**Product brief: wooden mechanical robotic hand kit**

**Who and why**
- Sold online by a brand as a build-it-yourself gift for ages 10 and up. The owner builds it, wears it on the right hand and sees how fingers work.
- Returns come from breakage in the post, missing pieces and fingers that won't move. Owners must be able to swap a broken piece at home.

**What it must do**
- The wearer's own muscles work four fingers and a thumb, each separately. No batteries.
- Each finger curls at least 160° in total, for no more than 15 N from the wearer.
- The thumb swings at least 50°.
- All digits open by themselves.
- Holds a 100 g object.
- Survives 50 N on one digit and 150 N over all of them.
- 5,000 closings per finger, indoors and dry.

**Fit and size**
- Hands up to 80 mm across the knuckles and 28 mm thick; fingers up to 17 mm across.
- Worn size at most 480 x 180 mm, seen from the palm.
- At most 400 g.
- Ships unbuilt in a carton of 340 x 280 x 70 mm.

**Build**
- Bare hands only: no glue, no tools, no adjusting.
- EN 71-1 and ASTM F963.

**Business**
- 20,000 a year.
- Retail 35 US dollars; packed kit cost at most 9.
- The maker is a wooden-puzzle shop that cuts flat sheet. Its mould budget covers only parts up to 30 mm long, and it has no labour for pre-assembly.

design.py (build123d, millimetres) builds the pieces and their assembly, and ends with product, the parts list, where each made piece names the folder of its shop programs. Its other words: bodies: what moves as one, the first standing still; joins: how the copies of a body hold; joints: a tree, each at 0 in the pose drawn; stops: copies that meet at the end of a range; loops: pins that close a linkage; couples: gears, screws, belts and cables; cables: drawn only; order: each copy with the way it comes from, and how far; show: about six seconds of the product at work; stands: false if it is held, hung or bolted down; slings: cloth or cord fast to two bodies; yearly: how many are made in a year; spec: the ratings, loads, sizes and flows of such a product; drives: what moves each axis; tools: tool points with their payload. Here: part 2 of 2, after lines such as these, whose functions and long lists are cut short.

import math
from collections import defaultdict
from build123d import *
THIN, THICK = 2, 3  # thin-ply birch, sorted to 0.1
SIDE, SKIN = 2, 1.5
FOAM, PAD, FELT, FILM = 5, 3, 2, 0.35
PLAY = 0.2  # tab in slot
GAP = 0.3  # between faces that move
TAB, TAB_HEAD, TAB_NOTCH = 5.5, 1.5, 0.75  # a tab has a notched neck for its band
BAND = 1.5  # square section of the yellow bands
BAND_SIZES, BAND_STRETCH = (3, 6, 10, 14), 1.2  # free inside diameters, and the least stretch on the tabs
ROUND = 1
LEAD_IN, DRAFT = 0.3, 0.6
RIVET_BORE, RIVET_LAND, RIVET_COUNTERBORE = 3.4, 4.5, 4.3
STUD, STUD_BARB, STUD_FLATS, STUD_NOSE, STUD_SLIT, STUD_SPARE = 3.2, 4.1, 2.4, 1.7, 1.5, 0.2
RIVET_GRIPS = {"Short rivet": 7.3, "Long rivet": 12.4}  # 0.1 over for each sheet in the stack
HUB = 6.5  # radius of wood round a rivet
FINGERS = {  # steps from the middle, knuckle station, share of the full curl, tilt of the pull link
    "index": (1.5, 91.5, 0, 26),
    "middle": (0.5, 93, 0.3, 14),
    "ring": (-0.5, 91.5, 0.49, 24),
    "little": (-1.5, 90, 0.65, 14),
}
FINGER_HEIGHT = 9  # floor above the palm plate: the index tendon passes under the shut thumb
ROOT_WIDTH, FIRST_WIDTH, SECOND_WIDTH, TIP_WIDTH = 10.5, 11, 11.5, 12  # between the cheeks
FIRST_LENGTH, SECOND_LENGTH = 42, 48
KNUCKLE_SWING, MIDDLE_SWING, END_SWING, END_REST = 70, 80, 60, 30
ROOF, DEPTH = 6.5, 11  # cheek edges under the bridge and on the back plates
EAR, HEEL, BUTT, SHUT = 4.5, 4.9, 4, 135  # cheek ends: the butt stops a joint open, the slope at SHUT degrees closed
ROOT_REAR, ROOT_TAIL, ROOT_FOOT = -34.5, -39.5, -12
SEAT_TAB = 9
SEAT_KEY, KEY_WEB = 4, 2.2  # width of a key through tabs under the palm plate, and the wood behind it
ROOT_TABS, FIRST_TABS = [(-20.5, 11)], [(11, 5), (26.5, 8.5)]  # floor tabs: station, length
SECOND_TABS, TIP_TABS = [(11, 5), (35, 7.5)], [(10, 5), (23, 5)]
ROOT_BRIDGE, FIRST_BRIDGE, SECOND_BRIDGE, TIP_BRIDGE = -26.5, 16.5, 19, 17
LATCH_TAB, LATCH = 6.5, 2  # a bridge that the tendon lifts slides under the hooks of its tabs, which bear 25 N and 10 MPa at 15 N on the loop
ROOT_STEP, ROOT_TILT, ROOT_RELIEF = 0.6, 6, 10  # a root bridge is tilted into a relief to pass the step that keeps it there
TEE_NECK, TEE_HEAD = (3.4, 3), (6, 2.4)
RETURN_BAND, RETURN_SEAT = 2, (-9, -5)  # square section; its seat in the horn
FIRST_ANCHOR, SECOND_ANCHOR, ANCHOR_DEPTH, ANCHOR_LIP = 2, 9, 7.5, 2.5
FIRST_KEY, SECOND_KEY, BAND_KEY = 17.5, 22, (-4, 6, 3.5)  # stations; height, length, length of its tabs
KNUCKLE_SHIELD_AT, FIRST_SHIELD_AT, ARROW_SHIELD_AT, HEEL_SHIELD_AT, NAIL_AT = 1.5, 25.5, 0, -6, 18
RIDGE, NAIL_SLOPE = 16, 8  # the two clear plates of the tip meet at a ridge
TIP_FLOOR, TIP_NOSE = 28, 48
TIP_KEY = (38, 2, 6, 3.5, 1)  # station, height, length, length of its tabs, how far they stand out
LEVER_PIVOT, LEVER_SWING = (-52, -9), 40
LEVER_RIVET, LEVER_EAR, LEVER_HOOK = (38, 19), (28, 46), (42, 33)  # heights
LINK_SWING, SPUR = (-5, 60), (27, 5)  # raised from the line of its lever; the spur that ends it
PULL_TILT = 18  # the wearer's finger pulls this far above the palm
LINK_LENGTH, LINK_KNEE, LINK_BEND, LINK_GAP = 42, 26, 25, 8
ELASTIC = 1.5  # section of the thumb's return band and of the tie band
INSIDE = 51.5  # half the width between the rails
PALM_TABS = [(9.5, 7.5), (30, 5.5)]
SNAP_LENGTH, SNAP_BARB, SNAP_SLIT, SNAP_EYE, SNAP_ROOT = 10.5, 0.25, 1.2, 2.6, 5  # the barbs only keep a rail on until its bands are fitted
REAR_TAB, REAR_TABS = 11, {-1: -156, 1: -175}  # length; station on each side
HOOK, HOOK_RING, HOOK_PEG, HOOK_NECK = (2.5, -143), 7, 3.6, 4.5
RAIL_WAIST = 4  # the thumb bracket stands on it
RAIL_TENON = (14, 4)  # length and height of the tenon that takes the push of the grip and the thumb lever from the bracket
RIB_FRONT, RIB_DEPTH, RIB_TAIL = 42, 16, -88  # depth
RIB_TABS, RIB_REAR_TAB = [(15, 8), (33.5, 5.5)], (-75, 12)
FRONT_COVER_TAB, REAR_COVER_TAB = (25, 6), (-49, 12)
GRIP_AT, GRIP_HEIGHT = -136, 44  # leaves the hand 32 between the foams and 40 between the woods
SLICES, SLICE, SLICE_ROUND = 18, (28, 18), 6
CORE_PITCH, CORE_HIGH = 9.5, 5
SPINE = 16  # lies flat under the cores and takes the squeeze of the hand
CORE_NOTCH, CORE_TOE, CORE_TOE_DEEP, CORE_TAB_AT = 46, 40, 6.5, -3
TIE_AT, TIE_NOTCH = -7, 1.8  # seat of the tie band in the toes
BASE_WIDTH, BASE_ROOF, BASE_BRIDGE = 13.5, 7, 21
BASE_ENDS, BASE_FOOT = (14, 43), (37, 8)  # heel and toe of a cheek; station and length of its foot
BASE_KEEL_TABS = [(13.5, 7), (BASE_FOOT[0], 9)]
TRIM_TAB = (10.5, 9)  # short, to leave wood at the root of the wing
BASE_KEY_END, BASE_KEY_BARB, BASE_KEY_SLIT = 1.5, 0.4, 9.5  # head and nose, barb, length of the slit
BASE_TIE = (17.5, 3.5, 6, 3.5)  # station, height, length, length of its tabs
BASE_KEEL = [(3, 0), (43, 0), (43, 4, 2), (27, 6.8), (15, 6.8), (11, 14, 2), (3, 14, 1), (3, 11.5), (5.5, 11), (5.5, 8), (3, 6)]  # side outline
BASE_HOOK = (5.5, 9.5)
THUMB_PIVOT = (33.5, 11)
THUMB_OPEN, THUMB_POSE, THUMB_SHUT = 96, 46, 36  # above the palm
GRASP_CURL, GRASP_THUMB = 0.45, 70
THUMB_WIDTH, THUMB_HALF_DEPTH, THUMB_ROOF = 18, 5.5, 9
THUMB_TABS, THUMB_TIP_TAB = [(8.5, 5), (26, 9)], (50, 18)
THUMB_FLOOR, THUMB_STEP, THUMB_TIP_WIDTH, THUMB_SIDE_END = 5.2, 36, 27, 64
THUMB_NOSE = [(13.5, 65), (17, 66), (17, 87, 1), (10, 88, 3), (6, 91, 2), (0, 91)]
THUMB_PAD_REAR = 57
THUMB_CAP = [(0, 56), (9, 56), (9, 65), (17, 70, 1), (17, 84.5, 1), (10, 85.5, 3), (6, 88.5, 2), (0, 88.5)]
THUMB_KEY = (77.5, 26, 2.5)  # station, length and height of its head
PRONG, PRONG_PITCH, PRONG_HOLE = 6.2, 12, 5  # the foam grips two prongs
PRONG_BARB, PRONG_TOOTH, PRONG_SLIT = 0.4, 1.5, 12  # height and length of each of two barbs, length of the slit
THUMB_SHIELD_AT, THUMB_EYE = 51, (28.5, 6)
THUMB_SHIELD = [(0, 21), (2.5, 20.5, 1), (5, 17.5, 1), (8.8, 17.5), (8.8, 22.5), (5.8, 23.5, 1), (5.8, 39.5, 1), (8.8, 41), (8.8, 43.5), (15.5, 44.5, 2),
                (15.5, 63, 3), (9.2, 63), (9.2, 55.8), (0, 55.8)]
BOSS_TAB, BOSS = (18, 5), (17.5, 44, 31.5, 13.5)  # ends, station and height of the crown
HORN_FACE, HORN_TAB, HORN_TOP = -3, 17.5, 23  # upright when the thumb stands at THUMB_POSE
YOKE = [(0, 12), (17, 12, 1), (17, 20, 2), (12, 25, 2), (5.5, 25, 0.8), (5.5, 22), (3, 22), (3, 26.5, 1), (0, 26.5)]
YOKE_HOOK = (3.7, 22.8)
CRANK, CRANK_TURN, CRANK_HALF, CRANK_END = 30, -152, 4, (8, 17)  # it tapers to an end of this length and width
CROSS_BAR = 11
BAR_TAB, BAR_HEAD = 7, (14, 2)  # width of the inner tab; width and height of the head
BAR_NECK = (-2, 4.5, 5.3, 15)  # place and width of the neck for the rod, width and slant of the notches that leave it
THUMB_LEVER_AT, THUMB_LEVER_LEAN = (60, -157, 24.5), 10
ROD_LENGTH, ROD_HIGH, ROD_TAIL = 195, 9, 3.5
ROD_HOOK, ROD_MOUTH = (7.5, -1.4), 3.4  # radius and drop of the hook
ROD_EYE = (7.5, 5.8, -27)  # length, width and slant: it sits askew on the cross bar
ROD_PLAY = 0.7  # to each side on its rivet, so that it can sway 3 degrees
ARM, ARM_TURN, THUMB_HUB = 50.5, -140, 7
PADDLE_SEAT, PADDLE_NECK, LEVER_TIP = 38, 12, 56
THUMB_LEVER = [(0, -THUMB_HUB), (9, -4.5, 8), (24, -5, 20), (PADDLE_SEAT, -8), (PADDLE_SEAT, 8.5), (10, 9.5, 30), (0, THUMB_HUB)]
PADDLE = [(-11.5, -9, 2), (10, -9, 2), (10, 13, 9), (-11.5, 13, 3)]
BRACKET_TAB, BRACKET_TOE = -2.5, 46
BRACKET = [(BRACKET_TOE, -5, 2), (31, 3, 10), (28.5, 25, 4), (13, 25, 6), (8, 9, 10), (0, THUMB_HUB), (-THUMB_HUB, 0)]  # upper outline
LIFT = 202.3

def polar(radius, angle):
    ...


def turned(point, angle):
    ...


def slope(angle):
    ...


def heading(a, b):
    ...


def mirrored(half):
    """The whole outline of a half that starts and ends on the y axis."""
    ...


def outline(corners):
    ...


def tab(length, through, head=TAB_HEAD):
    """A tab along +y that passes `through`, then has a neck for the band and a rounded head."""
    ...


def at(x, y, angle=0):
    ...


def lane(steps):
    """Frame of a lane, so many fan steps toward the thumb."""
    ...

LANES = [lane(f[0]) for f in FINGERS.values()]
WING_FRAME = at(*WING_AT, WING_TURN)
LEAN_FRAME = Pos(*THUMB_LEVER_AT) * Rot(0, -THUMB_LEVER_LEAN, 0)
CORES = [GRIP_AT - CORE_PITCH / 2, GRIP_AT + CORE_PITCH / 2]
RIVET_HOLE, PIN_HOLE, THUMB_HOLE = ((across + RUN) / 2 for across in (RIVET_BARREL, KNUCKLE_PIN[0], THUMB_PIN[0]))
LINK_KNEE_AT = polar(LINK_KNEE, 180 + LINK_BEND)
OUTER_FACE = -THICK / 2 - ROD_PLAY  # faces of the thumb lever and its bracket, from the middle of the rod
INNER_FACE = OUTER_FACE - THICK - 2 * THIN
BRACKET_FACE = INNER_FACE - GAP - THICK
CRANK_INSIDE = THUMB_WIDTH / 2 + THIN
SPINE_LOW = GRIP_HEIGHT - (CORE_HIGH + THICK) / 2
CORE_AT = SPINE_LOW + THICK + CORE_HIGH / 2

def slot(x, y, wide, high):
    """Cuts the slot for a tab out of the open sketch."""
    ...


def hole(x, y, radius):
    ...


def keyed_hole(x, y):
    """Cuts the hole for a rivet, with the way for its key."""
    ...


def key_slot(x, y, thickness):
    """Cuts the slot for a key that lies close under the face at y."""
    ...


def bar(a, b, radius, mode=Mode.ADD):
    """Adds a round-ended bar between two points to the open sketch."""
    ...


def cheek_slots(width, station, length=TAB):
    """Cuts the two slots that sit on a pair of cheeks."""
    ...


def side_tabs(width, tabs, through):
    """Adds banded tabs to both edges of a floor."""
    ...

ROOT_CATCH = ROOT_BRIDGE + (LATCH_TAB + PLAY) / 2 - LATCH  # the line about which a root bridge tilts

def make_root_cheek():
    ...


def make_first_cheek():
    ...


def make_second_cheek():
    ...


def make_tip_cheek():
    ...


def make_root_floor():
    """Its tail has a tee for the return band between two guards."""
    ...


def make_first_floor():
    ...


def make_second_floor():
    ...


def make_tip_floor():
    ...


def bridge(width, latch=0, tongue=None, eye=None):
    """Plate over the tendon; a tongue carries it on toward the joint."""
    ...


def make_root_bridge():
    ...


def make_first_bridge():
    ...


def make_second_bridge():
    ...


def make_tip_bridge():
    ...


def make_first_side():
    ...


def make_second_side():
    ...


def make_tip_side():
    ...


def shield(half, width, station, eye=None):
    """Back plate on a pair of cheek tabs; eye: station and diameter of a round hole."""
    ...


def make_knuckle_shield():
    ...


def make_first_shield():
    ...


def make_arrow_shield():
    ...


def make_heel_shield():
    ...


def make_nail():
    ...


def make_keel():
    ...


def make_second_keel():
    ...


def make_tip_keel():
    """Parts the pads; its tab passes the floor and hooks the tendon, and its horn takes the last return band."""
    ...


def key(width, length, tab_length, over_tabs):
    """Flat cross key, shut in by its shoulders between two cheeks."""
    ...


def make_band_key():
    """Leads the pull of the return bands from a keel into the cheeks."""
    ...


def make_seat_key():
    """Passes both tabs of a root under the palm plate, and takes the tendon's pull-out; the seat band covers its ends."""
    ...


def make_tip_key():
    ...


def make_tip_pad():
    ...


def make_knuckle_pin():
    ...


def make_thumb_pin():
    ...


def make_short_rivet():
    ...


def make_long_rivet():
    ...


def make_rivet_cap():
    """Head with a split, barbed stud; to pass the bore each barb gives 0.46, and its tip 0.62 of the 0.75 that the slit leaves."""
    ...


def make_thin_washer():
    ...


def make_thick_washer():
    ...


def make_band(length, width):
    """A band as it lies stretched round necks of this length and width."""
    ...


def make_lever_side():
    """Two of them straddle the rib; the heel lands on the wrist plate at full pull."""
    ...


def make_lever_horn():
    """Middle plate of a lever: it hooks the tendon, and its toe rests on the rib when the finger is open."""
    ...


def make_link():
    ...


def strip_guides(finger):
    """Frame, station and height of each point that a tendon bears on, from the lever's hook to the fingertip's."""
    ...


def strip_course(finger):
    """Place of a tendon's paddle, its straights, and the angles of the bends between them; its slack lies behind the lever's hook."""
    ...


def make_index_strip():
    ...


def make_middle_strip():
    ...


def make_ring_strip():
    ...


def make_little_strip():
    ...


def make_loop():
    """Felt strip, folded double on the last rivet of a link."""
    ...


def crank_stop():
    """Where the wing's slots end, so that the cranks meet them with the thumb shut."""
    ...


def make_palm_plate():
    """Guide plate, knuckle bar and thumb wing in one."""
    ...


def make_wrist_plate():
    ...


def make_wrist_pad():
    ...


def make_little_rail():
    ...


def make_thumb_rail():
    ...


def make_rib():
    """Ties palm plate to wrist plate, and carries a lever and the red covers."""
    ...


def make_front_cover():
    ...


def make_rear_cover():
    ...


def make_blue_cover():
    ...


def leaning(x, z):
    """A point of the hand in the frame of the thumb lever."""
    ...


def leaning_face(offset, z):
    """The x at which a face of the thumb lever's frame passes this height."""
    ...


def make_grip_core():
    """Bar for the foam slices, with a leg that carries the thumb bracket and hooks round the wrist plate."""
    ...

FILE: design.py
def make_grip_spine():
    """One end sits in the little-finger rail; the other passes between the legs into the bracket."""
    with BuildPart() as part:
        with BuildSketch():
            with Locations((-INSIDE, 0)):
                Rectangle(SLICES * FOAM, SPINE, align=(Align.MIN, Align.CENTER))
                Rectangle(2 * THICK, CORE_PITCH + THICK)
            Rectangle(leaning_face(BRACKET_FACE + THICK, SPINE_LOW + THICK), CORE_PITCH - THICK - PLAY, align=(Align.MIN, Align.CENTER))
        extrude(amount=THICK)
    return part.part


def make_grip_slice():
    with BuildPart() as part:
        with BuildSketch():
            RectangleRounded(*SLICE, SLICE_ROUND)
            Rectangle(SPINE, CORE_HIGH + THICK, mode=Mode.SUBTRACT)
        extrude(amount=FOAM)
    return part.part


# Thumb base
def make_base_cheek():
    """Its foot is keyed under the wing, 23 ahead of the heel about which the rod would tip it."""
    (rear, toe), (station, long), (pivot, high) = BASE_ENDS, BASE_FOOT, THUMB_PIVOT
    with BuildPart() as part:
        with BuildSketch():
            add(outline([(rear, 0), (toe, 0), (pivot + EAR, high), (pivot - EAR, high), (pivot - 6, BASE_ROOF), (rear, BASE_ROOF, ROUND)]))
            with Locations(THUMB_PIVOT):
                Circle(EAR)
            hole(*THUMB_PIVOT, THUMB_HOLE)
            with Locations((station, 0)):
                add(outline(mirrored([(long / 2, 0), (long / 2, -THICK - SKIN - KEY_WEB, ROUND)])))
            key_slot(station, -THICK, SKIN)
            with Locations((BASE_BRIDGE, BASE_ROOF)):
                add(tab(TAB, THIN))
            slot(*BASE_TIE[:2], BASE_TIE[3], THIN)
        extrude(amount=THIN)
    return part.part


def make_base_key():
    """Passes both feet and the keel under the wing; its split nose snaps out behind the inner foot."""
    half, grip = SEAT_KEY / 2, BASE_WIDTH / 2 + THIN + PLAY / 2
    barb, end = half + BASE_KEY_BARB, grip + BASE_KEY_END
    with BuildPart() as part:
        with BuildSketch():
            add(outline(mirrored([(barb, -end, 0.5), (barb, -grip), (half, -grip), (half, grip), (barb, grip), (barb, grip + LEAD_IN), (half - LEAD_IN, end)])))
            bar((0, end), (0, end - BASE_KEY_SLIT), SNAP_SLIT / 2, Mode.SUBTRACT)
        extrude(amount=SKIN)
    return part.part


def yoke_stop():
    """Where the lower edge of the yoke comes down with the thumb open."""
    y, z = turned((HORN_FACE - THIN, YOKE[0][1]), THUMB_OPEN - THUMB_POSE)
    return THUMB_PIVOT[0] + y, THUMB_PIVOT[1] + z


def trim(rear, top, thickness):
    stop = yoke_stop()[0]
    with BuildPart() as part:
        with BuildSketch():
            add(outline([(rear, 0), (crank_stop(), 0), (stop + 3, min(top - 2, BASE_ROOF)), (stop + 3, top, ROUND), (stop - 3, top, 2), (rear, 4, 2)]))
            with Locations((TRIM_TAB[0], 0)):  # ends flush with the back of the wing
                Rectangle(TRIM_TAB[1], 2 * THICK)
            slot(*BASE_TIE[:2], BASE_TIE[3], THIN)
        extrude(amount=thickness)
    return part.part


def make_base_trim():
    return trim(1.5, BASE_ROOF, THIN)


def make_base_side():
    """Red side plate: its top stops the thumb open."""
    return trim(6, yoke_stop()[1], SIDE)


def make_base_keel():
    """Banded and keyed through the wing; it holds the rear of the base down by the tie, and hooks the return band."""
    with BuildPart() as part:
        with BuildSketch():
            add(outline(BASE_KEEL))
            for (station, long), through in zip(BASE_KEEL_TABS, (THICK, THICK + THIN)):
                with Locations(at(station, 0, 180)):
                    add(tab(long, through))
            slot(BASE_FOOT[0], THIN / 2 - THICK - SKIN, SEAT_KEY + 2 * BASE_KEY_BARB, THIN)
            slot(*BASE_TIE[:3], THIN)
        extrude(amount=THICK)
    return part.part


def make_base_tie():
    return key(BASE_WIDTH, *BASE_TIE[2:], BASE_WIDTH + 2 * (2 * THIN + SIDE))


def make_base_bridge():
    return bridge(BASE_WIDTH)


# Thumb
def make_thumb_floor():
    with BuildPart() as part:
        with BuildSketch():
            add(outline(mirrored([(THUMB_WIDTH / 2, THUMB_FLOOR), (THUMB_WIDTH / 2, THUMB_STEP), (THUMB_TIP_WIDTH / 2, THUMB_STEP), *THUMB_NOSE])))
            side_tabs(THUMB_WIDTH, THUMB_TABS, 2 * THIN)
            side_tabs(THUMB_TIP_WIDTH, [THUMB_TIP_TAB], THIN + SIDE)
            for side in (-1, 1):
                slot(side * (THUMB_WIDTH - THICK) / 2, BOSS_TAB[0], THICK, BOSS_TAB[1])
            for side in (-1, 1):
                slot(side * PRONG_PITCH / 2, THUMB_KEY[0], PRONG, THICK)
        extrude(amount=THIN)
    return part.part


def make_thumb_cheek():
    """Its horn carries the yoke for the return band."""
    horn = [turned(p, -THUMB_POSE) for p in ((HORN_FACE + 5, HORN_TOP, 2), (HORN_FACE, HORN_TOP), (HORN_FACE, 0))]
    step, end = THUMB_STEP - 1, THUMB_SHIELD_AT + 4.5
    with BuildPart() as part:
        with BuildSketch():
            add(outline([(0, -THUMB_HALF_DEPTH), (step, -THUMB_HALF_DEPTH, 2), (step, THIN / 2), (end, THIN / 2), (end, THUMB_ROOF), (BOSS[0] - 1, THUMB_ROOF, 2), *horn]))
            Circle(THUMB_HALF_DEPTH)
            hole(0, 0, THUMB_HOLE)
            with Locations(at(0, 0, -THUMB_POSE) * at(HORN_FACE, HORN_TAB, 90)):
                add(tab(TAB, THIN))
            with Locations((THUMB_SHIELD_AT, THUMB_ROOF)):
                add(tab(TAB, SKIN))
            for station, long in THUMB_TABS:
                slot(station, 0, long, THIN)
        extrude(amount=THIN)
    return part.part


def crank(bar_width):
    """Outer cheek of the thumb, with an arm that reaches through the wing."""
    (long, wide), hub = CRANK_END, THUMB_HALF_DEPTH
    with BuildPart() as part:
        with BuildSketch():
            bar((0, 0), (THUMB_STEP - 1 - hub, 0), hub)
            with Locations(at(0, 0, CRANK_TURN - 90)):
                add(outline(mirrored([(hub, 0), (CRANK_HALF, CRANK - long / 2, 1.5), (wide / 2, CRANK - long / 2, 2), (wide / 2, CRANK + long / 2, 2)])))
                slot(0, CRANK, bar_width, THICK)
            hole(0, 0, THUMB_HOLE)
            for station, long in THUMB_TABS:
                slot(station, 0, long, THIN)
        extrude(amount=THIN)
    return part.part


def make_thumb_crank():
    return crank(CROSS_BAR)


def make_inner_crank():
    return crank(BAR_TAB)


def make_cross_bar():
    """Goes in through the outer crank. Its neck keeps the rod in place, and its head and shoulder give the rod's side force to both cranks."""
    (head, high), (neck_at, neck, wide, slant), half = BAR_HEAD, BAR_NECK, CROSS_BAR / 2
    inside, outside = CRANK_INSIDE, CRANK_INSIDE + THIN
    flank = [(neck / 2, wide / 2 + 0.5, 0.6), (half - 1.5, wide / 2), (half + 1.5, wide / 2 + 1)]  # relieved at the root, flared toward the edge
    notch = [(x, side * y - x * slope(slant), *radius) for side in (-1, 1) for x, y, *radius in flank[::side]]
    with BuildPart() as part:
        with BuildSketch():
            add(outline(mirrored([(BAR_TAB / 2, -outside, 0.5), (BAR_TAB / 2, -inside), (half, -inside), (half, inside - BAND), (half - TAB_NOTCH, inside - BAND),
                                  (half - TAB_NOTCH, inside), (half, inside), (half, outside), (head / 2, outside), (head / 2, outside + high, ROUND)])))
            with Locations(at(0, neck_at), at(0, neck_at, 180)):
                add(outline(notch), mode=Mode.SUBTRACT)
        extrude(amount=THICK)
    return part.part


def thumb_tip_plate(half_depth, thickness):
    with BuildPart() as part:
        with BuildSketch():
            add(outline([(THUMB_STEP, -half_depth, 3), (THUMB_SIDE_END, -half_depth, 3), (THUMB_SIDE_END, half_depth - 2, 2), (THUMB_SIDE_END - 8, half_depth, 6),
                         (THUMB_STEP, half_depth, 3)]))
            slot(THUMB_TIP_TAB[0], 0, THUMB_TIP_TAB[1], THIN)
        extrude(amount=thickness)
    return part.part


def make_thumb_tip_cheek():
    return thumb_tip_plate(THUMB_HALF_DEPTH, THIN)


def make_thumb_side():
    return thumb_tip_plate(THUMB_HALF_DEPTH + 1.5, SIDE)


def make_thumb_boss():
    """Props the red shield; its crown shows in the shield's waist."""
    rear, front, crown, high = BOSS
    with BuildPart() as part:
        with BuildSketch():
            add(outline([(rear - 2, THIN / 2), (front, THIN / 2), (front, THUMB_ROOF, ROUND), (rear - 2, THUMB_ROOF, ROUND)]))
            with Locations((crown, high - 6)):
                Circle(6)
            with Locations((BOSS_TAB[0], 0)):
                Rectangle(BOSS_TAB[1], THIN)
        extrude(amount=THICK)
    return part.part


def make_thumb_shield():
    return shield(THUMB_SHIELD, THUMB_WIDTH, THUMB_SHIELD_AT, THUMB_EYE)


def make_yoke():
    with BuildPart() as part:
        with BuildSketch():
            add(outline(mirrored(YOKE)))
            cheek_slots(THUMB_WIDTH, HORN_TAB)
        extrude(amount=THIN)
    return part.part


def thumb_pad(half):
    with BuildPart() as part:
        with BuildSketch():
            add(outline(mirrored(half)))
            for side in (-1, 1):
                hole(side * PRONG_PITCH / 2, THUMB_KEY[0], PRONG_HOLE / 2)
        extrude(amount=FOAM)
    return part.part


def make_thumb_pad():
    return thumb_pad([(THUMB_TIP_WIDTH / 2, THUMB_PAD_REAR), *THUMB_NOSE])


def make_thumb_cap():
    return thumb_pad(THUMB_CAP)


def make_thumb_key():
    """Pins the three pads to the floor: its split prongs snap out behind the floor, and end 2 under the face of the gripping pad."""
    _, head, high = THUMB_KEY
    half, catch = PRONG / 2, -2 * FOAM - THIN - PLAY / 2
    barb, root, tooth, tip = half + PRONG_BARB, half - PRONG_BARB, catch - PRONG_TOOTH, catch - 2 * PRONG_TOOTH
    with BuildPart() as part:
        with BuildSketch():
            add(outline(mirrored([(head / 2, 0), (head / 2 - 3, high, 4)])))
            with GridLocations(PRONG_PITCH, 0, 2, 1):
                add(outline(mirrored([(root - PRONG_BARB, tip), (half, tooth), (root, tooth), (barb, catch - LEAD_IN), (barb, catch), (half, catch), (half, 0)])))
                with Locations((0, tip)):
                    SlotOverall(2 * PRONG_SLIT, SNAP_SLIT, rotation=90, mode=Mode.SUBTRACT)
        extrude(amount=THICK)
    return part.part


# Thumb lever
def thumb_lever(thickness, with_arm):
    """x runs from the pivot toward the paddle."""
    with BuildPart() as part:
        with BuildSketch():
            add(outline(THUMB_LEVER))
            Circle(THUMB_HUB)
            with Locations(at(PADDLE_SEAT, 0, -90)):
                add(tab(PADDLE_NECK, 2 * THICK))
            tip = PADDLE_SEAT + 2 * THICK + BAND
            add(outline([(tip, -PADDLE_NECK / 2), (LEVER_TIP, -PADDLE_NECK / 2, 2), (LEVER_TIP, PADDLE_NECK / 2, 2), (tip, PADDLE_NECK / 2)]))
            if with_arm:
                bar((0, 0), polar(ARM, ARM_TURN), THUMB_HUB)
                keyed_hole(*polar(ARM, ARM_TURN))
            keyed_hole(0, 0)
        extrude(amount=thickness)
    return part.part


def make_thumb_lever():
    return thumb_lever(THICK, True)


def make_thumb_lever_ply():
    return thumb_lever(THIN, False)


def make_paddle():
    with BuildPart() as part:
        with BuildSketch():
            add(outline(PADDLE))
            slot((OUTER_FACE + INNER_FACE) / 2, 0, OUTER_FACE - INNER_FACE, PADDLE_NECK)
        extrude(amount=THICK)
    return part.part


def make_bracket():
    """Carries the thumb lever, and props the grip: it holds the end of the spine and stands astride the tenon of the rail."""
    sole = leaning(INSIDE, RAIL_WAIST)[1]
    low, high = (leaning(leaning_face(BRACKET_FACE + face, z), z)[1] for face, z in ((THICK, SPINE_LOW), (0, SPINE_LOW + THICK)))
    with BuildPart() as part:
        with BuildSketch():
            add(outline([(-THUMB_HUB, sole, ROUND), (BRACKET_TOE, sole, ROUND), *BRACKET]))
            Circle(THUMB_HUB)
            hole(0, 0, RIVET_HOLE)
            slot(GRIP_AT - THUMB_LEVER_AT[1], sole, RAIL_TENON[0], 2 * RAIL_TENON[1])
            slot(GRIP_AT - THUMB_LEVER_AT[1], (low + high) / 2, CORE_PITCH - THICK - PLAY, high - low)
            for y in CORES:
                slot(y - THUMB_LEVER_AT[1], BRACKET_TAB, THICK, TAB)
        extrude(amount=THICK)
    return part.part


def make_rod():
    """Its hook goes over the neck of the cross bar only with the rod swung square away from the wing."""
    radius, drop = ROD_HOOK
    with BuildPart() as part:
        with BuildSketch():
            Rectangle(ROD_LENGTH, ROD_HIGH, align=(Align.MIN, Align.CENTER))
            bar((0, 0), (-ROD_TAIL, 0), HUB)
            with Locations((ROD_LENGTH, drop)):
                Circle(radius)
            with Locations((ROD_LENGTH, 0)):
                SlotOverall(*ROD_EYE, mode=Mode.SUBTRACT)
                Rectangle(ROD_MOUTH, radius, align=(Align.CENTER, Align.MIN), mode=Mode.SUBTRACT)
            hole(0, 0, RIVET_HOLE)
        extrude(amount=THICK)
    return part.part


# Layout: each copy is placed in the order of assembly
HAND = Pos(0, 0, LIFT) * Rot(90, 0, 0)
ON_EDGE, ACROSS, FLIP = Location(Plane.YZ), Rot(90, 0, 0), Rot(0, 180, 0)
places, bodies, bands = defaultdict(list), defaultdict(list), {}
joins, joints, couples, loops, stops, cables, slings = [], [], [], [], [], [], []


def spot(frame, x=0, y=0, z=0):
    return [round(v, 4) for v in (frame * Pos(x, y, z)).position]


def toward(frame, x=0, y=0, z=0):
    return [round(v, 6) for v in (frame * Pos(x, y, z)).position - frame.position]


def turn_between(start, end):
    """The turn about the origin of `end` that brings the axes of `start` onto its own."""
    y0, z0, y1, z1 = (Vector(toward(frame, *way)) for frame in (start, end) for way in ((0, 1, 0), (0, 0, 1)))
    axis = (y1 - y0).cross(z1 - z0).normalized()
    return {"at": spot(end), "axis": list(axis), "angle": axis.cross(y0).get_signed_angle(axis.cross(y1), axis)}


def strand(diameter, finish, *ends):
    """One side of a long band, straight between two places; each end is a body and a point."""
    way = list((Vector(ends[1][1]) - Vector(ends[0][1])).normalized())
    cables.append({"d": diameter, "finish": finish, "through": [[body, point, way] for body, point in ends]})


def last(name):
    return f"{name}-{len(places[name])}"


def put(name, body, place, way=1, travel=25):
    """Places a copy and gives its step; it comes along its own z (way 1 or -1) or along a vector of its own."""
    places[name].append(place)
    bodies[body].append(last(name))
    return {"put": [last(name)], "from": toward(place, *(way if isinstance(way, tuple) else (0, 0, way))), "travel": travel}


def band(name, body, place, length, width):
    """A band on the face z = 0 of place, its length along x."""
    bands[name] = (length, width)
    return {"put": put(name, body, place)["put"], "in_place": "opened"}  # stretched over the heads of its tabs


def group(name, steps, way, travel=40):
    return [{"group": name, "steps": steps}, {"put": ["@" + name], "from": way, "travel": travel}]


def upright(frame, x, thickness):
    """Place of a plate on edge whose middle lies at x."""
    return frame * Pos(x - thickness / 2, 0, 0) * ON_EDGE


def pair(name, body, frame, width, thickness):
    """Two plates on edge, from either side, that leave this width between them."""
    return [put(name, body, upright(frame, side * (width + thickness) / 2, thickness), side) for side in (-1, 1)]


def span(tabs):
    """Middle and length of the band round a row of tabs."""
    start, end = tabs[0][0] - tabs[0][1] / 2 + TAB_NOTCH, tabs[-1][0] + tabs[-1][1] / 2 - TAB_NOTCH
    return (start + end) / 2, end - start


def row_band(name, body, face, tabs, thickness):
    """Band round a row of tabs along y, on the face z = 0."""
    middle, length = span(tabs)
    return band(name, body, face * at(0, middle, 90), length, thickness)


def side_bands(name, body, frame, width, tabs):
    return [row_band(name, body, frame * Pos(side * width / 2, 0, 0) * Rot(0, 90 * side, 0), tabs, THIN) for side in (-1, 1)]


def cross_band(name, body, face, width, length=TAB):
    return band(name, body, face, width + 2 * THIN, length - 2 * TAB_NOTCH)


def bridged(name, band_name, body, frame, width, station, roof=ROOF):
    return [put(name, body, frame * Pos(0, station, roof)), cross_band(band_name, body, frame * Pos(0, station, roof + THIN), width)]


def latched(name, band_name, body, frame, width, station, **way):
    """A bridge under hooks, and its band; way: how it leaves its place, if not back and up."""
    way = way or {"path": [toward(frame, 0, -LATCH), toward(frame, 0, 0, 25)]}
    return [{"put": put(name, body, frame * Pos(0, station, ROOF))["put"], **way}, cross_band(band_name, body, frame * Pos(0, station, ROOF + THIN), width, LATCH_TAB)]


def shielded(name, band_name, body, back, width, station):
    """A plate and its band under the face z = 0 of back."""
    return [put(name, body, back * Pos(0, 0, -SKIN), -1), cross_band(band_name, body, back * Pos(0, station, -SKIN) * FLIP, width)]


def pinned_cheeks(name, body, frame, width, station):
    left, right = pair(name, body, frame, width, THIN)
    return [left, put("Knuckle pin", body, frame * Pos(0, station, 0) * ON_EDGE), right]


def keeled(name, body, frame, key_at):
    return [put(name, body, upright(frame, 0, THIN), (0, -1, 0)), put("Band key", body, frame * Pos(0, key_at, BAND_KEY[0] - THIN / 2), (1, 0, 0))]


def riveted(name, body, frame):
    """Steps of a barrel and its cap, centred along x of frame; it slips through its holes, and the two heads shut the stack in."""
    half = RIVET_GRIPS[name] / 2
    steps = [put(name, body, frame * Pos(side * half, 0, 0) * ON_EDGE * turn, -1, travel) for name, side, turn, travel in (
        (name, -1, Location(), 2 * half + 1), ("Rivet cap", 1, FLIP, RIVET_LAND + STUD_NOSE + 1))]
    joins.append([last("Rivet cap"), last(name), "snap"])
    return steps


def hinge(name, on, frame, **more):
    joints.append({"name": name, "type": "hinge", "on": on, "moves": name, "at": spot(frame), "axis": toward(frame, 1), **more})


def segment_frames(finger):
    steps, knuckle, curl, _ = FINGERS[finger]
    root = HAND * lane(steps) * Pos(0, knuckle, FINGER_HEIGHT)
    first = root * Rot(curl * KNUCKLE_SWING, 0, 0)
    second = first * Pos(0, FIRST_LENGTH, 0) * Rot(curl * MIDDLE_SWING, 0, 0)
    return root, first, second, second * Pos(0, SECOND_LENGTH, 0) * Rot(END_REST + curl * END_SWING, 0, 0)


def lever_frame(finger):
    steps, _, curl, _ = FINGERS[finger]
    return HAND * lane(steps) * Pos(0, *LEVER_PIVOT) * Rot(curl * LEVER_SWING, 0, 0)

def fit_finger(finger):
    root, first, second, tip = segment_frames(finger)
    one, two, three = (f"{finger} {joint}" for joint in ("knuckle", "middle joint", "end joint"))
    level, back = Pos(0, 0, -THIN / 2), Pos(0, 0, -DEPTH)
    catch = root * Pos(0, ROOT_CATCH, ROOF)
    steps = [put("Root floor", "frame", root * level), *pinned_cheeks("Root cheek", "frame", root, ROOT_WIDTH, 0),
             *side_bands("Root side band", "frame", root, ROOT_WIDTH + 2 * THIN, ROOT_TABS),
             *latched("Root bridge", "Root band", "frame", root, ROOT_WIDTH, ROOT_BRIDGE, turn={"at": spot(catch), "axis": toward(root, 1), "angle": -ROOT_TILT},
                      path=[toward(root, 0, LATCH - 2 * PLAY), toward(root, 0, *polar(25, 90 - ROOT_TILT))])]
    steps += group(f"{finger} first segment", [
        put("First floor", one, first * level), *keeled("Keel", one, first, FIRST_KEY),
        *pinned_cheeks("First cheek", one, first, FIRST_WIDTH, FIRST_LENGTH),
        *latched("First bridge", "First bridge band", one, first, FIRST_WIDTH, FIRST_BRIDGE)], toward(first, 0, 1))
    steps += pair("First side", one, first, FIRST_WIDTH + 2 * THIN, SIDE) + side_bands("First side band", one, first, FIRST_WIDTH + 2 * (THIN + SIDE), FIRST_TABS)
    steps += group(f"{finger} second segment", [
        put("Second floor", two, second * level), *keeled("Second keel", two, second, SECOND_KEY),
        *pinned_cheeks("Second cheek", two, second, SECOND_WIDTH, SECOND_LENGTH),
        *latched("Second bridge", "Second bridge band", two, second, SECOND_WIDTH, SECOND_BRIDGE)], toward(second, 0, 1))
    steps += pair("Second side", two, second, SECOND_WIDTH + 2 * THIN, SIDE) + side_bands("Second side band", two, second, SECOND_WIDTH + 2 * (THIN + SIDE), SECOND_TABS)
    steps += group(f"{finger} tip", [
        put("Tip floor", three, tip * level), put("Tip keel", three, upright(tip, 0, THIN), (0, -1, 0)),
        put("Tip key", three, tip * Pos(0, *TIP_KEY[:2]) * level, (1, 0, 0)), *pair("Tip pad", three, tip, THIN, FOAM), *pair("Tip cheek", three, tip, TIP_WIDTH, THIN),
        *shielded("Heel shield", "Tip band", three, tip * back, TIP_WIDTH, HEEL_SHIELD_AT),
        *shielded("Nail", "Tip band", three, tip * Pos(0, RIDGE, -DEPTH) * Rot(NAIL_SLOPE, 0, 0), TIP_WIDTH, NAIL_AT)], toward(tip, 0, *polar(1, -END_REST)))
    steps += pair("Tip side", three, tip, TIP_WIDTH + 2 * THIN, SIDE) + side_bands("Tip side band", three, tip, TIP_WIDTH + 2 * (THIN + SIDE), TIP_TABS)
    # The return bands go round the keels through the open back; these plates then shut them in
    steps += [*shielded("Knuckle shield", "First band", one, first * back, FIRST_WIDTH, KNUCKLE_SHIELD_AT),
              *shielded("First shield", "First band", one, first * back, FIRST_WIDTH, FIRST_SHIELD_AT),
              *shielded("Arrow shield", "Second band", two, second * back, SECOND_WIDTH, ARROW_SHIELD_AT)]

    curl, lever = FINGERS[finger][2], f"{finger} lever"
    # The three return bands share the stroke of the one tendon to within about 20 degrees of these ratios, until the finger wraps what it meets
    for name, on, frame, swing in ((one, "frame", first, KNUCKLE_SWING), (two, one, second, MIDDLE_SWING), (three, two, tip, END_SWING)):
        hinge(name, on, frame, range=[-curl * swing, (1 - curl) * swing])
        couples.append({"follows": name, "drive": lever, "ratio": swing / LEVER_SWING, "cable": True})
    seat, tendon = root * Pos(0, ROOT_BRIDGE, -FINGER_HEIGHT - THICK), f"{finger.capitalize()} strip"
    steps = group(f"{finger} finger", steps, toward(root, 0, 0, 1), 150)
    steps += [put("Seat key", "frame", seat * Pos(0, 0, -THIN), (-1, 0, 0), ROOT_WIDTH + 3 * THIN), cross_band("Seat band", "frame", seat * FLIP, ROOT_WIDTH, SEAT_TAB),
              {"put": put(tendon, "frame", strip_course(finger)[0])["put"], "in_place": "threaded"},
              *bridged("Tip bridge", "Tip band", three, tip, TIP_WIDTH, TIP_BRIDGE)]  # it shuts the hook over the tendon
    slings.append([last(tendon), lever, three])  # hooked on at both ends, it slides through the root and bends with the finger
    guides = zip((lever, "frame", "frame", one, one, two, two, three), strip_guides(finger))  # the strip's line of pull, as it slides under the bridges
    cables.append({"d": FILM, "finish": "clear", "through": [[body, spot(frame, 0, y, z - FILM), toward(frame, 0, 1)] for body, (frame, y, z) in guides]})

    tee, beside = ROOT_TAIL + TEE_HEAD[1] + TEE_NECK[1], (THIN + RETURN_BAND) / 2
    anchors = [("frame", root, (TEE_NECK[0] + RETURN_BAND + PLAY) / 2, tee, -beside - PLAY),
               (one, first, beside, FIRST_ANCHOR, -ANCHOR_DEPTH), (two, second, beside, SECOND_ANCHOR, -ANCHOR_DEPTH)]
    for (before, frame, x, y, z), (body, horn) in zip(anchors, ((one, first), (two, second), (three, tip * Rot(-END_REST, 0, 0)))):
        for side in (-1, 1):
            strand(RETURN_BAND, "#b5642f rubber", (before, spot(frame, side * x, y, z)), (body, spot(horn, side * beside, *RETURN_SEAT)))
    return steps


def fit_lever(finger):
    """Lever, link and loop are riveted up aside, then go astride the rib."""
    _, _, curl, tilt = FINGERS[finger]
    lever, link, frame = f"{finger} lever", f"{finger} link", lever_frame(finger)
    raised, ear = curl * LEVER_SWING + tilt, frame * Pos(0, *LEVER_EAR)
    swing = ear * Rot(-raised, 0, 0)
    knee, end = swing * Pos(0, *LINK_KNEE_AT), swing * Pos(0, -LINK_LENGTH, 0)

    left, right = pair("Lever side", lever, frame, THICK, THIN)
    stack = [left, put("Lever horn", lever, upright(frame, 0, THICK)), right, *riveted("Short rivet", lever, frame * Pos(0, *LEVER_RIVET))]
    left, right = pair("Link", link, swing, LINK_GAP, THIN)
    barrels, caps = zip(*(riveted("Long rivet", link, place) for place in (swing, knee, end)))
    loop = [put("Loop", link, end), *(put("Thin washer", link, upright(end, side * THIN / 2, THIN), (0, 1, 0)) for side in (-1, 1))]
    steps = [left, *barrels, *group(f"{finger} lever plates", stack, toward(frame, 1)),
             *(put(name, link, upright(knee, side * (THIN + THICK) / 2, thickness)) for name, side, thickness in (
                 ("Thick washer", -1, THICK), ("Thin washer", 0, THIN), ("Thick washer", 1, THICK))),
             *group(f"{finger} loop", loop, toward(frame, 1)), right, *caps]

    first = {"thumb lever": LEVER_RANGE[1]} if finger == "index" else {}
    # Nothing holds a lever or a link but the wearer, who lifts the loop over the grip, and opens the thumb before the index closes.
    hinge(lever, "frame", frame, range=[-curl * LEVER_SWING, (1 - curl) * LEVER_SWING], holds_by="hand", posed=curl > 0, after={link: raised - LINK_SWING[1], **first})
    hinge(link, lever, swing, range=[raised - LINK_SWING[1], raised - LINK_SWING[0]], holds_by="hand", posed=True, after={lever: -curl * LEVER_SWING})
    stops.append({"joint": lever, "at": -curl * LEVER_SWING, "between": [last("Lever horn"), last("Rib")]})
    stops.append({"joint": lever, "at": (1 - curl) * LEVER_SWING, "between": [last("Lever side"), "Wrist plate-1"]})
    return group(f"{finger} lever", steps, toward(HAND, 0, 0, 1), 90) + riveted("Short rivet", lever, frame)


def fit_frame():
    cores = [HAND * Pos(0, y + THICK / 2, 0) * ACROSS for y in CORES]
    grip_band = lambda face, name="Grip band", length=TAB: band(name, "frame", face * at(0, 0, 90), CORE_PITCH + THICK, length - 2 * TAB_NOTCH)
    face = {side: HAND * Pos(side * (INSIDE + THICK), 0, 0) * Rot(0, 90 * side, 0) for side in (-1, 1)}
    steps = [put("Wrist plate", "frame", HAND * Pos(0, 0, -THICK)), put("Wrist pad", "frame", HAND), put("Blue cover", "frame", HAND * Pos(0, 0, -THICK - SKIN), -1),
             *(put("Grip core", "frame", core, (1, 0, 0), 120) for core in cores), put("Grip spine", "frame", HAND * Pos(0, GRIP_AT, SPINE_LOW), (-1, 0, 0), 120)]
    for k in range(SLICES):
        steps.append(put("Grip slice", "frame", HAND * Pos((SLICES - 1 - k) * FOAM - INSIDE, GRIP_AT, GRIP_HEIGHT) * ON_EDGE, -1, 120))
    steps += [put("Thumb rail", "frame", upright(HAND, INSIDE + THICK / 2, THICK)), put("Palm plate", "frame", HAND * Pos(0, 0, -THICK), (0, 1, 0)),
              put("Little rail", "frame", upright(HAND, -INSIDE - THICK / 2, THICK), -1),
              row_band("Rail band", "frame", face[-1] * Pos(-THICK / 2, 0, 0), PALM_TABS, THICK),
              *(row_band("Wrist band", "frame", face[side] * Pos(side * (THICK - PAD) / 2, 0, 0), [(y, REAR_TAB)], THICK + PAD) for side, y in REAR_TABS.items()),
              grip_band(face[-1] * Pos(CORE_AT, GRIP_AT, 0), "Core band", CORE_HIGH), grip_band(face[1] * Pos(-CORE_TAB_AT, GRIP_AT, 0))]
    joins.extend([["Wrist plate-1", "Thumb rail-1", "snap"], ["Wrist plate-1", "Little rail-1", "snap"]])  # light detents: the bands hold the rails
    for finger, way in zip(FINGERS, LANES):
        steps += [put("Rib", "frame", upright(HAND * way, 0, THIN), (0, -1, 0)), row_band("Rib band", "frame", HAND * way, RIB_TABS, THIN),
                  row_band("Tail band", "frame", HAND * way, [RIB_REAR_TAB], THIN), *fit_lever(finger)]
    for name, band_name, rib_tab in (("Front cover", "Cover band", FRONT_COVER_TAB), ("Rear cover", "Tail band", REAR_COVER_TAB)):
        under = Pos(0, 0, -RIB_DEPTH - SKIN)
        steps += [put(name, "frame", HAND * under, -1), *(row_band(band_name, "frame", HAND * way * under * FLIP, [rib_tab], THIN) for way in LANES)]
    for side, y in zip((-1, 1), CORES):  # the tie band draws both legs into their notches in the wrist plate
        toe, shoulder = y + side * (THICK + ELASTIC) / 2, (HOOK[0] + HOOK_PEG + ELASTIC / 2, HOOK[1] + side * (HOOK_NECK + ELASTIC) / 2)
        ends = spot(HAND, shoulder[0] + ELASTIC, shoulder[1], -THICK - ELASTIC), spot(HAND, INSIDE - 2 * TIE_NOTCH, toe, TIE_AT)
        way = list((Vector(ends[1]) - Vector(ends[0])).normalized())
        cables.append({"d": ELASTIC, "finish": "#b5642f rubber", "through": [
            ["frame", spot(HAND, *shoulder, 0), toward(HAND, 0, 0, -1)], *(["frame", end, way] for end in ends),
            ["frame", spot(HAND, INSIDE - TIE_NOTCH, GRIP_AT, TIE_AT), toward(HAND, 0, -side)]]})
    lean = HAND * LEAN_FRAME
    bracket_band = lean * Pos(BRACKET_FACE + THICK, GRIP_AT - THUMB_LEVER_AT[1], BRACKET_TAB) * Rot(0, 90, 0)
    return steps + [put("Bracket", "frame", upright(lean, BRACKET_FACE + THICK / 2, THICK)), grip_band(bracket_band)]


def thumb_linkage(thumb_angle):
    """Angle of the lever, and pitch and sway of the rod, in the leaning frame."""
    eye = (LEAN_FRAME.inverse() * WING_FRAME * Pos(BAR_NECK[0], *THUMB_PIVOT) * Pos(0, *polar(CRANK, thumb_angle + CRANK_TURN))).position
    reach, sway = math.hypot(eye.Y, eye.Z), -math.asin(eye.X / ROD_LENGTH)
    arm = math.degrees(math.atan2(eye.Z, eye.Y) - math.acos((reach ** 2 + ARM ** 2 - (ROD_LENGTH * math.cos(sway)) ** 2) / (2 * reach * ARM)))
    return arm - ARM_TURN, heading(polar(ARM, arm), (eye.Y, eye.Z)), math.degrees(sway)


LEVER_POSE, ROD_PITCH, ROD_SWAY = thumb_linkage(THUMB_POSE)
LEVER_RANGE = [thumb_linkage(angle)[0] - LEVER_POSE for angle in (THUMB_SHUT, THUMB_OPEN)]
THUMB_FRAME = HAND * WING_FRAME * Pos(0, *THUMB_PIVOT) * Rot(THUMB_POSE, 0, 0)


def fit_thumb():
    wing, lean, thumb = HAND * WING_FRAME, HAND * LEAN_FRAME, THUMB_FRAME
    lever = lean * Rot(LEVER_POSE, 0, 0)
    rod = lean * Pos(0, *polar(ARM, LEVER_POSE + ARM_TURN)) * Rot(ROD_PITCH, 0, 0) * Rot(0, 0, ROD_SWAY)
    cross, horn = thumb * Rot(CRANK_TURN + 90, 0, 0) * Pos(0, 0, -CRANK), thumb * Rot(-THUMB_POSE, 0, 0) * Pos(0, HORN_FACE, 0) * ACROSS
    level, roof = Pos(0, 0, -THIN / 2), thumb * Pos(0, 0, THUMB_ROOF)

    left, right = pair("Base cheek", "frame", wing, BASE_WIDTH, THIN)
    steps = [put("Base keel", "frame", upright(wing, 0, THICK)), put("Base tie", "frame", wing * Pos(0, *BASE_TIE[:2]) * level, (1, 0, 0)),
             left, put("Thumb pin", "frame", thumb * ON_EDGE), right,
             *pair("Base trim", "frame", wing, BASE_WIDTH + 2 * THIN, THIN), *pair("Base side", "frame", wing, BASE_WIDTH + 4 * THIN, SIDE),
             *bridged("Base bridge", "Base band", "frame", wing, BASE_WIDTH, BASE_BRIDGE, BASE_ROOF)]

    left, right = pair("Thumb cheek", "thumb", thumb, THUMB_WIDTH, THIN)
    steps += [left, put("Thumb floor", "thumb", thumb * level, (1, 0, 0)), right,
              *(put("Thumb boss", "thumb", upright(thumb, side * (THUMB_WIDTH - THICK) / 2, THICK), (0, 1, 0)) for side in (-1, 1)),
              put("Thumb shield", "thumb", roof), cross_band("Thumb band", "thumb", roof * Pos(0, THUMB_SHIELD_AT, SKIN), THUMB_WIDTH),
              put("Yoke", "thumb", horn), cross_band("Thumb band", "thumb", horn * Pos(0, HORN_TAB, THIN), THUMB_WIDTH)]
    steps += [*(put(name, "thumb", upright(thumb, side * (CRANK_INSIDE + THIN / 2), THIN), side) for name, side in (("Inner crank", -1), ("Thumb crank", 1))),
              *side_bands("Crank band", "thumb", thumb, THUMB_WIDTH + 4 * THIN, THUMB_TABS),
              *pair("Thumb tip cheek", "thumb", thumb, THUMB_TIP_WIDTH, THIN), *pair("Thumb side", "thumb", thumb, THUMB_TIP_WIDTH + 2 * THIN, SIDE),
              *side_bands("Thumb side band", "thumb", thumb, THUMB_TIP_WIDTH + 2 * (THIN + SIDE), [THUMB_TIP_TAB]),
              put("Thumb pad", "thumb", thumb * Pos(0, 0, -THIN / 2 - FOAM), -1), put("Thumb pad", "thumb", thumb * Pos(0, 0, THIN / 2), (0, 1, 0), 40),
              put("Thumb cap", "thumb", thumb * Pos(0, 0, THIN / 2 + FOAM)),
              put("Thumb key", "thumb", thumb * Pos(0, THUMB_KEY[0] + THICK / 2, THIN / 2 + 2 * FOAM) * ACROSS, (0, 1, 0))]
    joins.extend([["Thumb key-1", "Thumb floor-1", "snap"], *(["Thumb key-1", pad, "press"] for pad in ("Thumb pad-1", "Thumb pad-2", "Thumb cap-1"))])

    (middle, length), key_at = span(BASE_KEEL_TABS), BASE_FOOT[0]
    rear = middle - length / 2 - BAND  # from here the keel band rises over the key
    keel_band = wing * Pos(0, rear, -THICK) * Rot(heading((rear, 0), (key_at - SEAT_KEY / 2, -SKIN)), 0, 0) * Pos(0, -rear, 0) * FLIP
    eye = cross * Pos(BAR_NECK[0], 0, 0)
    hanging = eye * Rot(0, 0, -BAR_NECK[3]) * ACROSS  # the rod, with the mouth of its hook in line with the bar
    steps = [
        {"group": "thumb", "steps": steps},
        {"put": ["@thumb"], "path": [toward(wing, 0, 0, THICK + THIN + BAND + TAB_HEAD + GAP), toward(wing, 0, CRANK_END[0]), toward(wing, 0, 0, 60)]},
        put("Base key", "frame", wing * Pos(0, key_at, -THICK - SKIN) * Rot(0, 0, 90), (0, -1, 0)), row_band("Keel band", "frame", keel_band, BASE_KEEL_TABS, THICK),
        put("Cross bar", "thumb", cross * Rot(0, 0, -90) * Pos(0, 0, -THICK / 2), (0, 1, 0), 35),
        band("Bar band", "thumb", cross * Pos(CRANK_INSIDE - BAND, 0, 0) * ON_EDGE, CROSS_BAR - 2 * TAB_NOTCH, THICK),
        {"put": put("Rod", "thumb rod", upright(rod, 0, THICK))["put"], "turn": turn_between(rod, hanging), "path": [toward(hanging, 0, 0, -20)]}]
    joins.append(["Base key-1", "Base cheek-1", "snap"])

    seat, stack, pin_at = lever * Pos(0, PADDLE_SEAT + THICK, 0) * ACROSS, (OUTER_FACE + INNER_FACE) / 2, lever * Pos(0, *polar(ARM, ARM_TURN))
    arm = [put("Thumb lever", "thumb lever", upright(lever, OUTER_FACE - THICK / 2, THICK)),
           *(put("Thumb lever ply", "thumb lever", upright(lever, INNER_FACE + k * THIN / 2, THIN), -1) for k in (3, 1)),
           *(put("Paddle", "thumb lever", seat * Pos(0, 0, -k * THICK), -1) for k in (0, 1)),
           band("Paddle band", "thumb lever", seat * Pos(stack, 0, -THICK - BAND), OUTER_FACE - INNER_FACE, PADDLE_NECK - 2 * TAB_NOTCH)]
    steps += [*group("thumb lever", arm, toward(lean, 0, 0, 1), 90),
              put("Thin washer", "thumb lever", upright(lever, BRACKET_FACE - PLAY / 2 - THIN / 2, THIN), -1, 2 * THIN),
              *riveted("Long rivet", "thumb lever", lever * Pos(OUTER_FACE - RIVET_GRIPS["Long rivet"] / 2, 0, 0) * FLIP),
              put("Thin washer", "thumb lever", upright(pin_at, THICK / 2 + ROD_PLAY + THIN / 2, THIN), 1, 2 * THIN),
              put("Thick washer", "thumb lever", upright(pin_at, THICK + ROD_PLAY + THIN, THICK), 1, 2 * THIN),  # two washers fill the stock rivet
              *riveted("Long rivet", "thumb lever", pin_at * Pos(OUTER_FACE - THICK + RIVET_GRIPS["Long rivet"] / 2, 0, 0))]

    for side in (-1, 1):
        strand(ELASTIC, "#f0e4dc rubber", ("frame", spot(wing, side * (THICK + ELASTIC) / 2, *BASE_HOOK)), ("thumb", spot(horn, side * YOKE_HOOK[0], YOKE_HOOK[1], 0)))
    hinge("thumb lever", "frame", lean * Pos(INNER_FACE, 0, 0), range=LEVER_RANGE, holds_by="hand", posed=True)
    hinge("thumb rod", "thumb lever", rod, type="ball", range={"tilt": [-1, 3], "lean": [-1, 1], "turn": [-26, 6]})  # loose on its rivet: it sways as the cross bar swings askew
    hinge("thumb", "frame", thumb, range=[THUMB_SHUT - THUMB_POSE, THUMB_OPEN - THUMB_POSE])
    loops.append({"between": ["thumb", "thumb rod"], "type": "ball", "at": spot(eye), "axis": toward(cross, 1)})
    stops.append({"joint": "thumb lever", "at": LEVER_RANGE[0], "between": ["Thumb crank-1", "Palm plate-1"]})
    stops.append({"joint": "thumb lever", "at": LEVER_RANGE[1], "between": ["Yoke-1", "Base side-1"]})
    return steps


order = fit_frame() + [step for finger in FINGERS for step in fit_finger(finger)] + fit_thumb()


def curled(curl, *fingers):
    """Joint values that pull these fingers, or all, to a share of their full curl."""
    move = {}
    for finger in fingers or FINGERS:
        _, _, drawn, tilt = FINGERS[finger]
        move[f"{finger} lever"] = (curl - drawn) * LEVER_SWING
        move[f"{finger} link"] = (drawn - curl) * LEVER_SWING + tilt - PULL_TILT
    return move


def thumb_at(angle):
    return {"thumb lever": thumb_linkage(angle)[0] - LEVER_POSE}


def free_size(length, width):
    """The largest stock band that still pulls on necks of this length and width."""
    return max(size for size in BAND_SIZES if math.pi * size * BAND_STRETCH <= 2 * (length + width))


def copies(name, piece):
    return [place * piece for place in places[name]]


def band_copies(name):
    return copies(name, make_band(*bands[name]))


if __name__ == "__main__":
    assembly = Compound(children=[
        *copies("Wrist plate", make_wrist_plate()),  # Wrist plate
        *copies("Wrist pad", make_wrist_pad()),  # Wrist pad
        *copies("Blue cover", make_blue_cover()),  # Blue cover
        *copies("Grip core", make_grip_core()),  # Grip core
        *copies("Grip spine", make_grip_spine()),  # Grip spine
        *copies("Grip slice", make_grip_slice()),  # Grip slice
        *copies("Thumb rail", make_thumb_rail()),  # Thumb rail
        *copies("Palm plate", make_palm_plate()),  # Palm plate
        *copies("Little rail", make_little_rail()),  # Little rail
        *copies("Rib", make_rib()),  # Rib
        *copies("Lever side", make_lever_side()),  # Lever side
        *copies("Lever horn", make_lever_horn()),  # Lever horn
        *copies("Short rivet", make_short_rivet()),  # Short rivet
        *copies("Rivet cap", make_rivet_cap()),  # Rivet cap
        *copies("Link", make_link()),  # Link
        *copies("Long rivet", make_long_rivet()),  # Long rivet
        *copies("Loop", make_loop()),  # Loop
        *copies("Thin washer", make_thin_washer()),  # Thin washer
        *copies("Thick washer", make_thick_washer()),  # Thick washer
        *copies("Front cover", make_front_cover()),  # Front cover
        *copies("Rear cover", make_rear_cover()),  # Rear cover
        *copies("Bracket", make_bracket()),  # Bracket
        *copies("Root floor", make_root_floor()),  # Root floor
        *copies("Root cheek", make_root_cheek()),  # Root cheek
        *copies("Knuckle pin", make_knuckle_pin()),  # Knuckle pin
        *copies("Band key", make_band_key()),  # Band key
        *copies("Root bridge", make_root_bridge()),  # Root bridge
        *copies("First floor", make_first_floor()),  # First floor
        *copies("Keel", make_keel()),  # Keel
        *copies("First cheek", make_first_cheek()),  # First cheek
        *copies("First bridge", make_first_bridge()),  # First bridge
        *copies("Knuckle shield", make_knuckle_shield()),  # Knuckle shield
        *copies("First shield", make_first_shield()),  # First shield
        *copies("First side", make_first_side()),  # First side
        *copies("Second floor", make_second_floor()),  # Second floor
        *copies("Second keel", make_second_keel()),  # Second keel
        *copies("Second cheek", make_second_cheek()),  # Second cheek
        *copies("Second bridge", make_second_bridge()),  # Second bridge
        *copies("Arrow shield", make_arrow_shield()),  # Arrow shield
        *copies("Second side", make_second_side()),  # Second side
        *copies("Tip floor", make_tip_floor()),  # Tip floor
        *copies("Tip keel", make_tip_keel()),  # Tip keel
        *copies("Tip key", make_tip_key()),  # Tip key
        *copies("Tip pad", make_tip_pad()),  # Tip pad
        *copies("Tip cheek", make_tip_cheek()),  # Tip cheek
        *copies("Tip bridge", make_tip_bridge()),  # Tip bridge
        *copies("Heel shield", make_heel_shield()),  # Heel shield
        *copies("Nail", make_nail()),  # Nail
        *copies("Tip side", make_tip_side()),  # Tip side
        *copies("Seat key", make_seat_key()),  # Seat key
        *copies("Index strip", make_index_strip()),  # Index strip
        *copies("Middle strip", make_middle_strip()),  # Middle strip
        *copies("Ring strip", make_ring_strip()),  # Ring strip
        *copies("Little strip", make_little_strip()),  # Little strip
        *copies("Base cheek", make_base_cheek()),  # Base cheek
        *copies("Base keel", make_base_keel()),  # Base keel
        *copies("Base tie", make_base_tie()),  # Base tie
        *copies("Thumb pin", make_thumb_pin()),  # Thumb pin
        *copies("Base trim", make_base_trim()),  # Base trim
        *copies("Base side", make_base_side()),  # Base side
        *copies("Base bridge", make_base_bridge()),  # Base bridge
        *copies("Thumb cheek", make_thumb_cheek()),  # Thumb cheek
        *copies("Thumb floor", make_thumb_floor()),  # Thumb floor
        *copies("Thumb boss", make_thumb_boss()),  # Thumb boss
        *copies("Thumb shield", make_thumb_shield()),  # Thumb shield
        *copies("Yoke", make_yoke()),  # Yoke
        *copies("Inner crank", make_inner_crank()),  # Inner crank
        *copies("Thumb crank", make_thumb_crank()),  # Thumb crank
        *copies("Thumb tip cheek", make_thumb_tip_cheek()),  # Thumb tip cheek
        *copies("Thumb side", make_thumb_side()),  # Thumb side
        *copies("Thumb pad", make_thumb_pad()),  # Thumb pad
        *copies("Thumb cap", make_thumb_cap()),  # Thumb cap
        *copies("Thumb key", make_thumb_key()),  # Thumb key
        *copies("Rod", make_rod()),  # Rod
        *copies("Base key", make_base_key()),  # Base key
        *copies("Cross bar", make_cross_bar()),  # Cross bar
        *copies("Thumb lever", make_thumb_lever()),  # Thumb lever
        *copies("Thumb lever ply", make_thumb_lever_ply()),  # Thumb lever ply
        *copies("Paddle", make_paddle()),  # Paddle
        *band_copies("Rail band"),  # Rail band
        *band_copies("Wrist band"),  # Wrist band
        *band_copies("Core band"),  # Core band
        *band_copies("Grip band"),  # Grip band
        *band_copies("Rib band"),  # Rib band
        *band_copies("Tail band"),  # Tail band
        *band_copies("Cover band"),  # Cover band
        *band_copies("Root side band"),  # Root side band
        *band_copies("Root band"),  # Root band
        *band_copies("First bridge band"),  # First bridge band
        *band_copies("First band"),  # First band
        *band_copies("First side band"),  # First side band
        *band_copies("Second bridge band"),  # Second bridge band
        *band_copies("Second band"),  # Second band
        *band_copies("Second side band"),  # Second side band
        *band_copies("Tip band"),  # Tip band
        *band_copies("Tip side band"),  # Tip side band
        *band_copies("Seat band"),  # Seat band
        *band_copies("Base band"),  # Base band
        *band_copies("Thumb band"),  # Thumb band
        *band_copies("Crank band"),  # Crank band
        *band_copies("Thumb side band"),  # Thumb side band
        *band_copies("Keel band"),  # Keel band
        *band_copies("Bar band"),  # Bar band
        *band_copies("Paddle band"),  # Paddle band
    ])

WOOD = {"material": "plywood", "finish": "plywood"}
BLUE, RED, CLEAR = ({"material": "PET", "finish": finish} for finish in ("#1b4fc0 plastic", "#b01c28 plastic", "clear"))
EVA = {"material": "foam", "finish": "#2466c4 foam"}
made = {
    **dict.fromkeys(places, WOOD),
    **dict.fromkeys(("First side", "Second side", "Tip side", "Blue cover"), BLUE),
    **dict.fromkeys(("First shield", "Arrow shield", "Front cover", "Rear cover", "Base side", "Thumb side", "Thumb shield"), RED),
    **dict.fromkeys(("Knuckle shield", "Heel shield", "Nail", "Base key"), CLEAR),
    **dict.fromkeys(("Tip pad", "Wrist pad", "Grip slice", "Thumb pad", "Thumb cap"), EVA),
    **dict.fromkeys(("Knuckle pin", "Thumb pin"), {"material": "acetal (POM)", "finish": "#d8bc94 plastic"}),
    **dict.fromkeys((*RIVET_GRIPS, "Rivet cap"), {"material": "acetal (POM)", "finish": "black plastic"}),
    **dict.fromkeys(("Index strip", "Middle strip", "Ring strip", "Little strip"), {**CLEAR, "flexible": True}),
    "Loop": {"material": "felt", "finish": "#d2d0dc felt"},
}

product = {
    "name": "Wearable plywood robotic hand",
    "yearly": 20000,
    "pieces": {
        **{name: {"folder": name.lower().replace(" ", "_"), **stuff} for name, stuff in made.items() if name not in bands},
        **{name: {"bought": f"silicone band {free_size(length, width)} x {BAND}, stretched over {length:g} x {width:g}", "material": "silicone",
                  "finish": "#e8e8e8 rubber" if name == "Seat band" else "#e6c845 rubber"} for name, (length, width) in bands.items()},
    },
    "bodies": dict(bodies),
    "joins": joins,
    "joints": joints,
    "stops": stops,
    "loops": loops,
    "couples": couples,
    "slings": slings,
    "drives": [],  # the wearer works all five digits
    "tools": [{"on": "Tip keel-1", "at": spot(segment_frames("index")[3], 0, TIP_NOSE, ROOF), "payload_kg": 0.1}],
    # Nothing is electric: there is no supply, driver or sensor. The cables are the lines of pull of the four strips, and the strands of 14 bought bands:
    # twelve finger returns (natural rubber 14 x 2, 3 to 7 N), the thumb return (silicone 10 x 1.5, 1.4 to 4.3 N) and the tie (rubber, size 8).
    "cables": cables,
    "order": order,
    "show": [
        {"move": {**curled(0), **thumb_at(THUMB_OPEN)}, "seconds": 1},
        *({"move": curled(0.95, finger), "seconds": 0.5} for finger in reversed(FINGERS)),
        {"move": curled(0), "seconds": 1},
        {"move": {**curled(GRASP_CURL), **thumb_at(GRASP_THUMB)}, "seconds": 1.2},
        {"move": {**curled(0), **thumb_at(THUMB_OPEN)}, "seconds": 0.8},
    ],
    "spec": {
        "size": [430, 162, None],
        "grams": 300,
        "work": [{"drive": "index lever", "by": "finger", "out": "index knuckle", "travel": KNUCKLE_SWING, "newtons": 80},
                 {"drive": "thumb lever", "by": "finger", "out": "thumb", "travel": THUMB_OPEN - THUMB_SHUT, "newtons": 150}],
        "loads": [{"joint": f"{digit} lever", "newtons": 15} for digit in ("index", "thumb")],  # in use; the sections are sized for 50 on one digit, 150 on all
    },
    "stands": False,  # it is worn
}
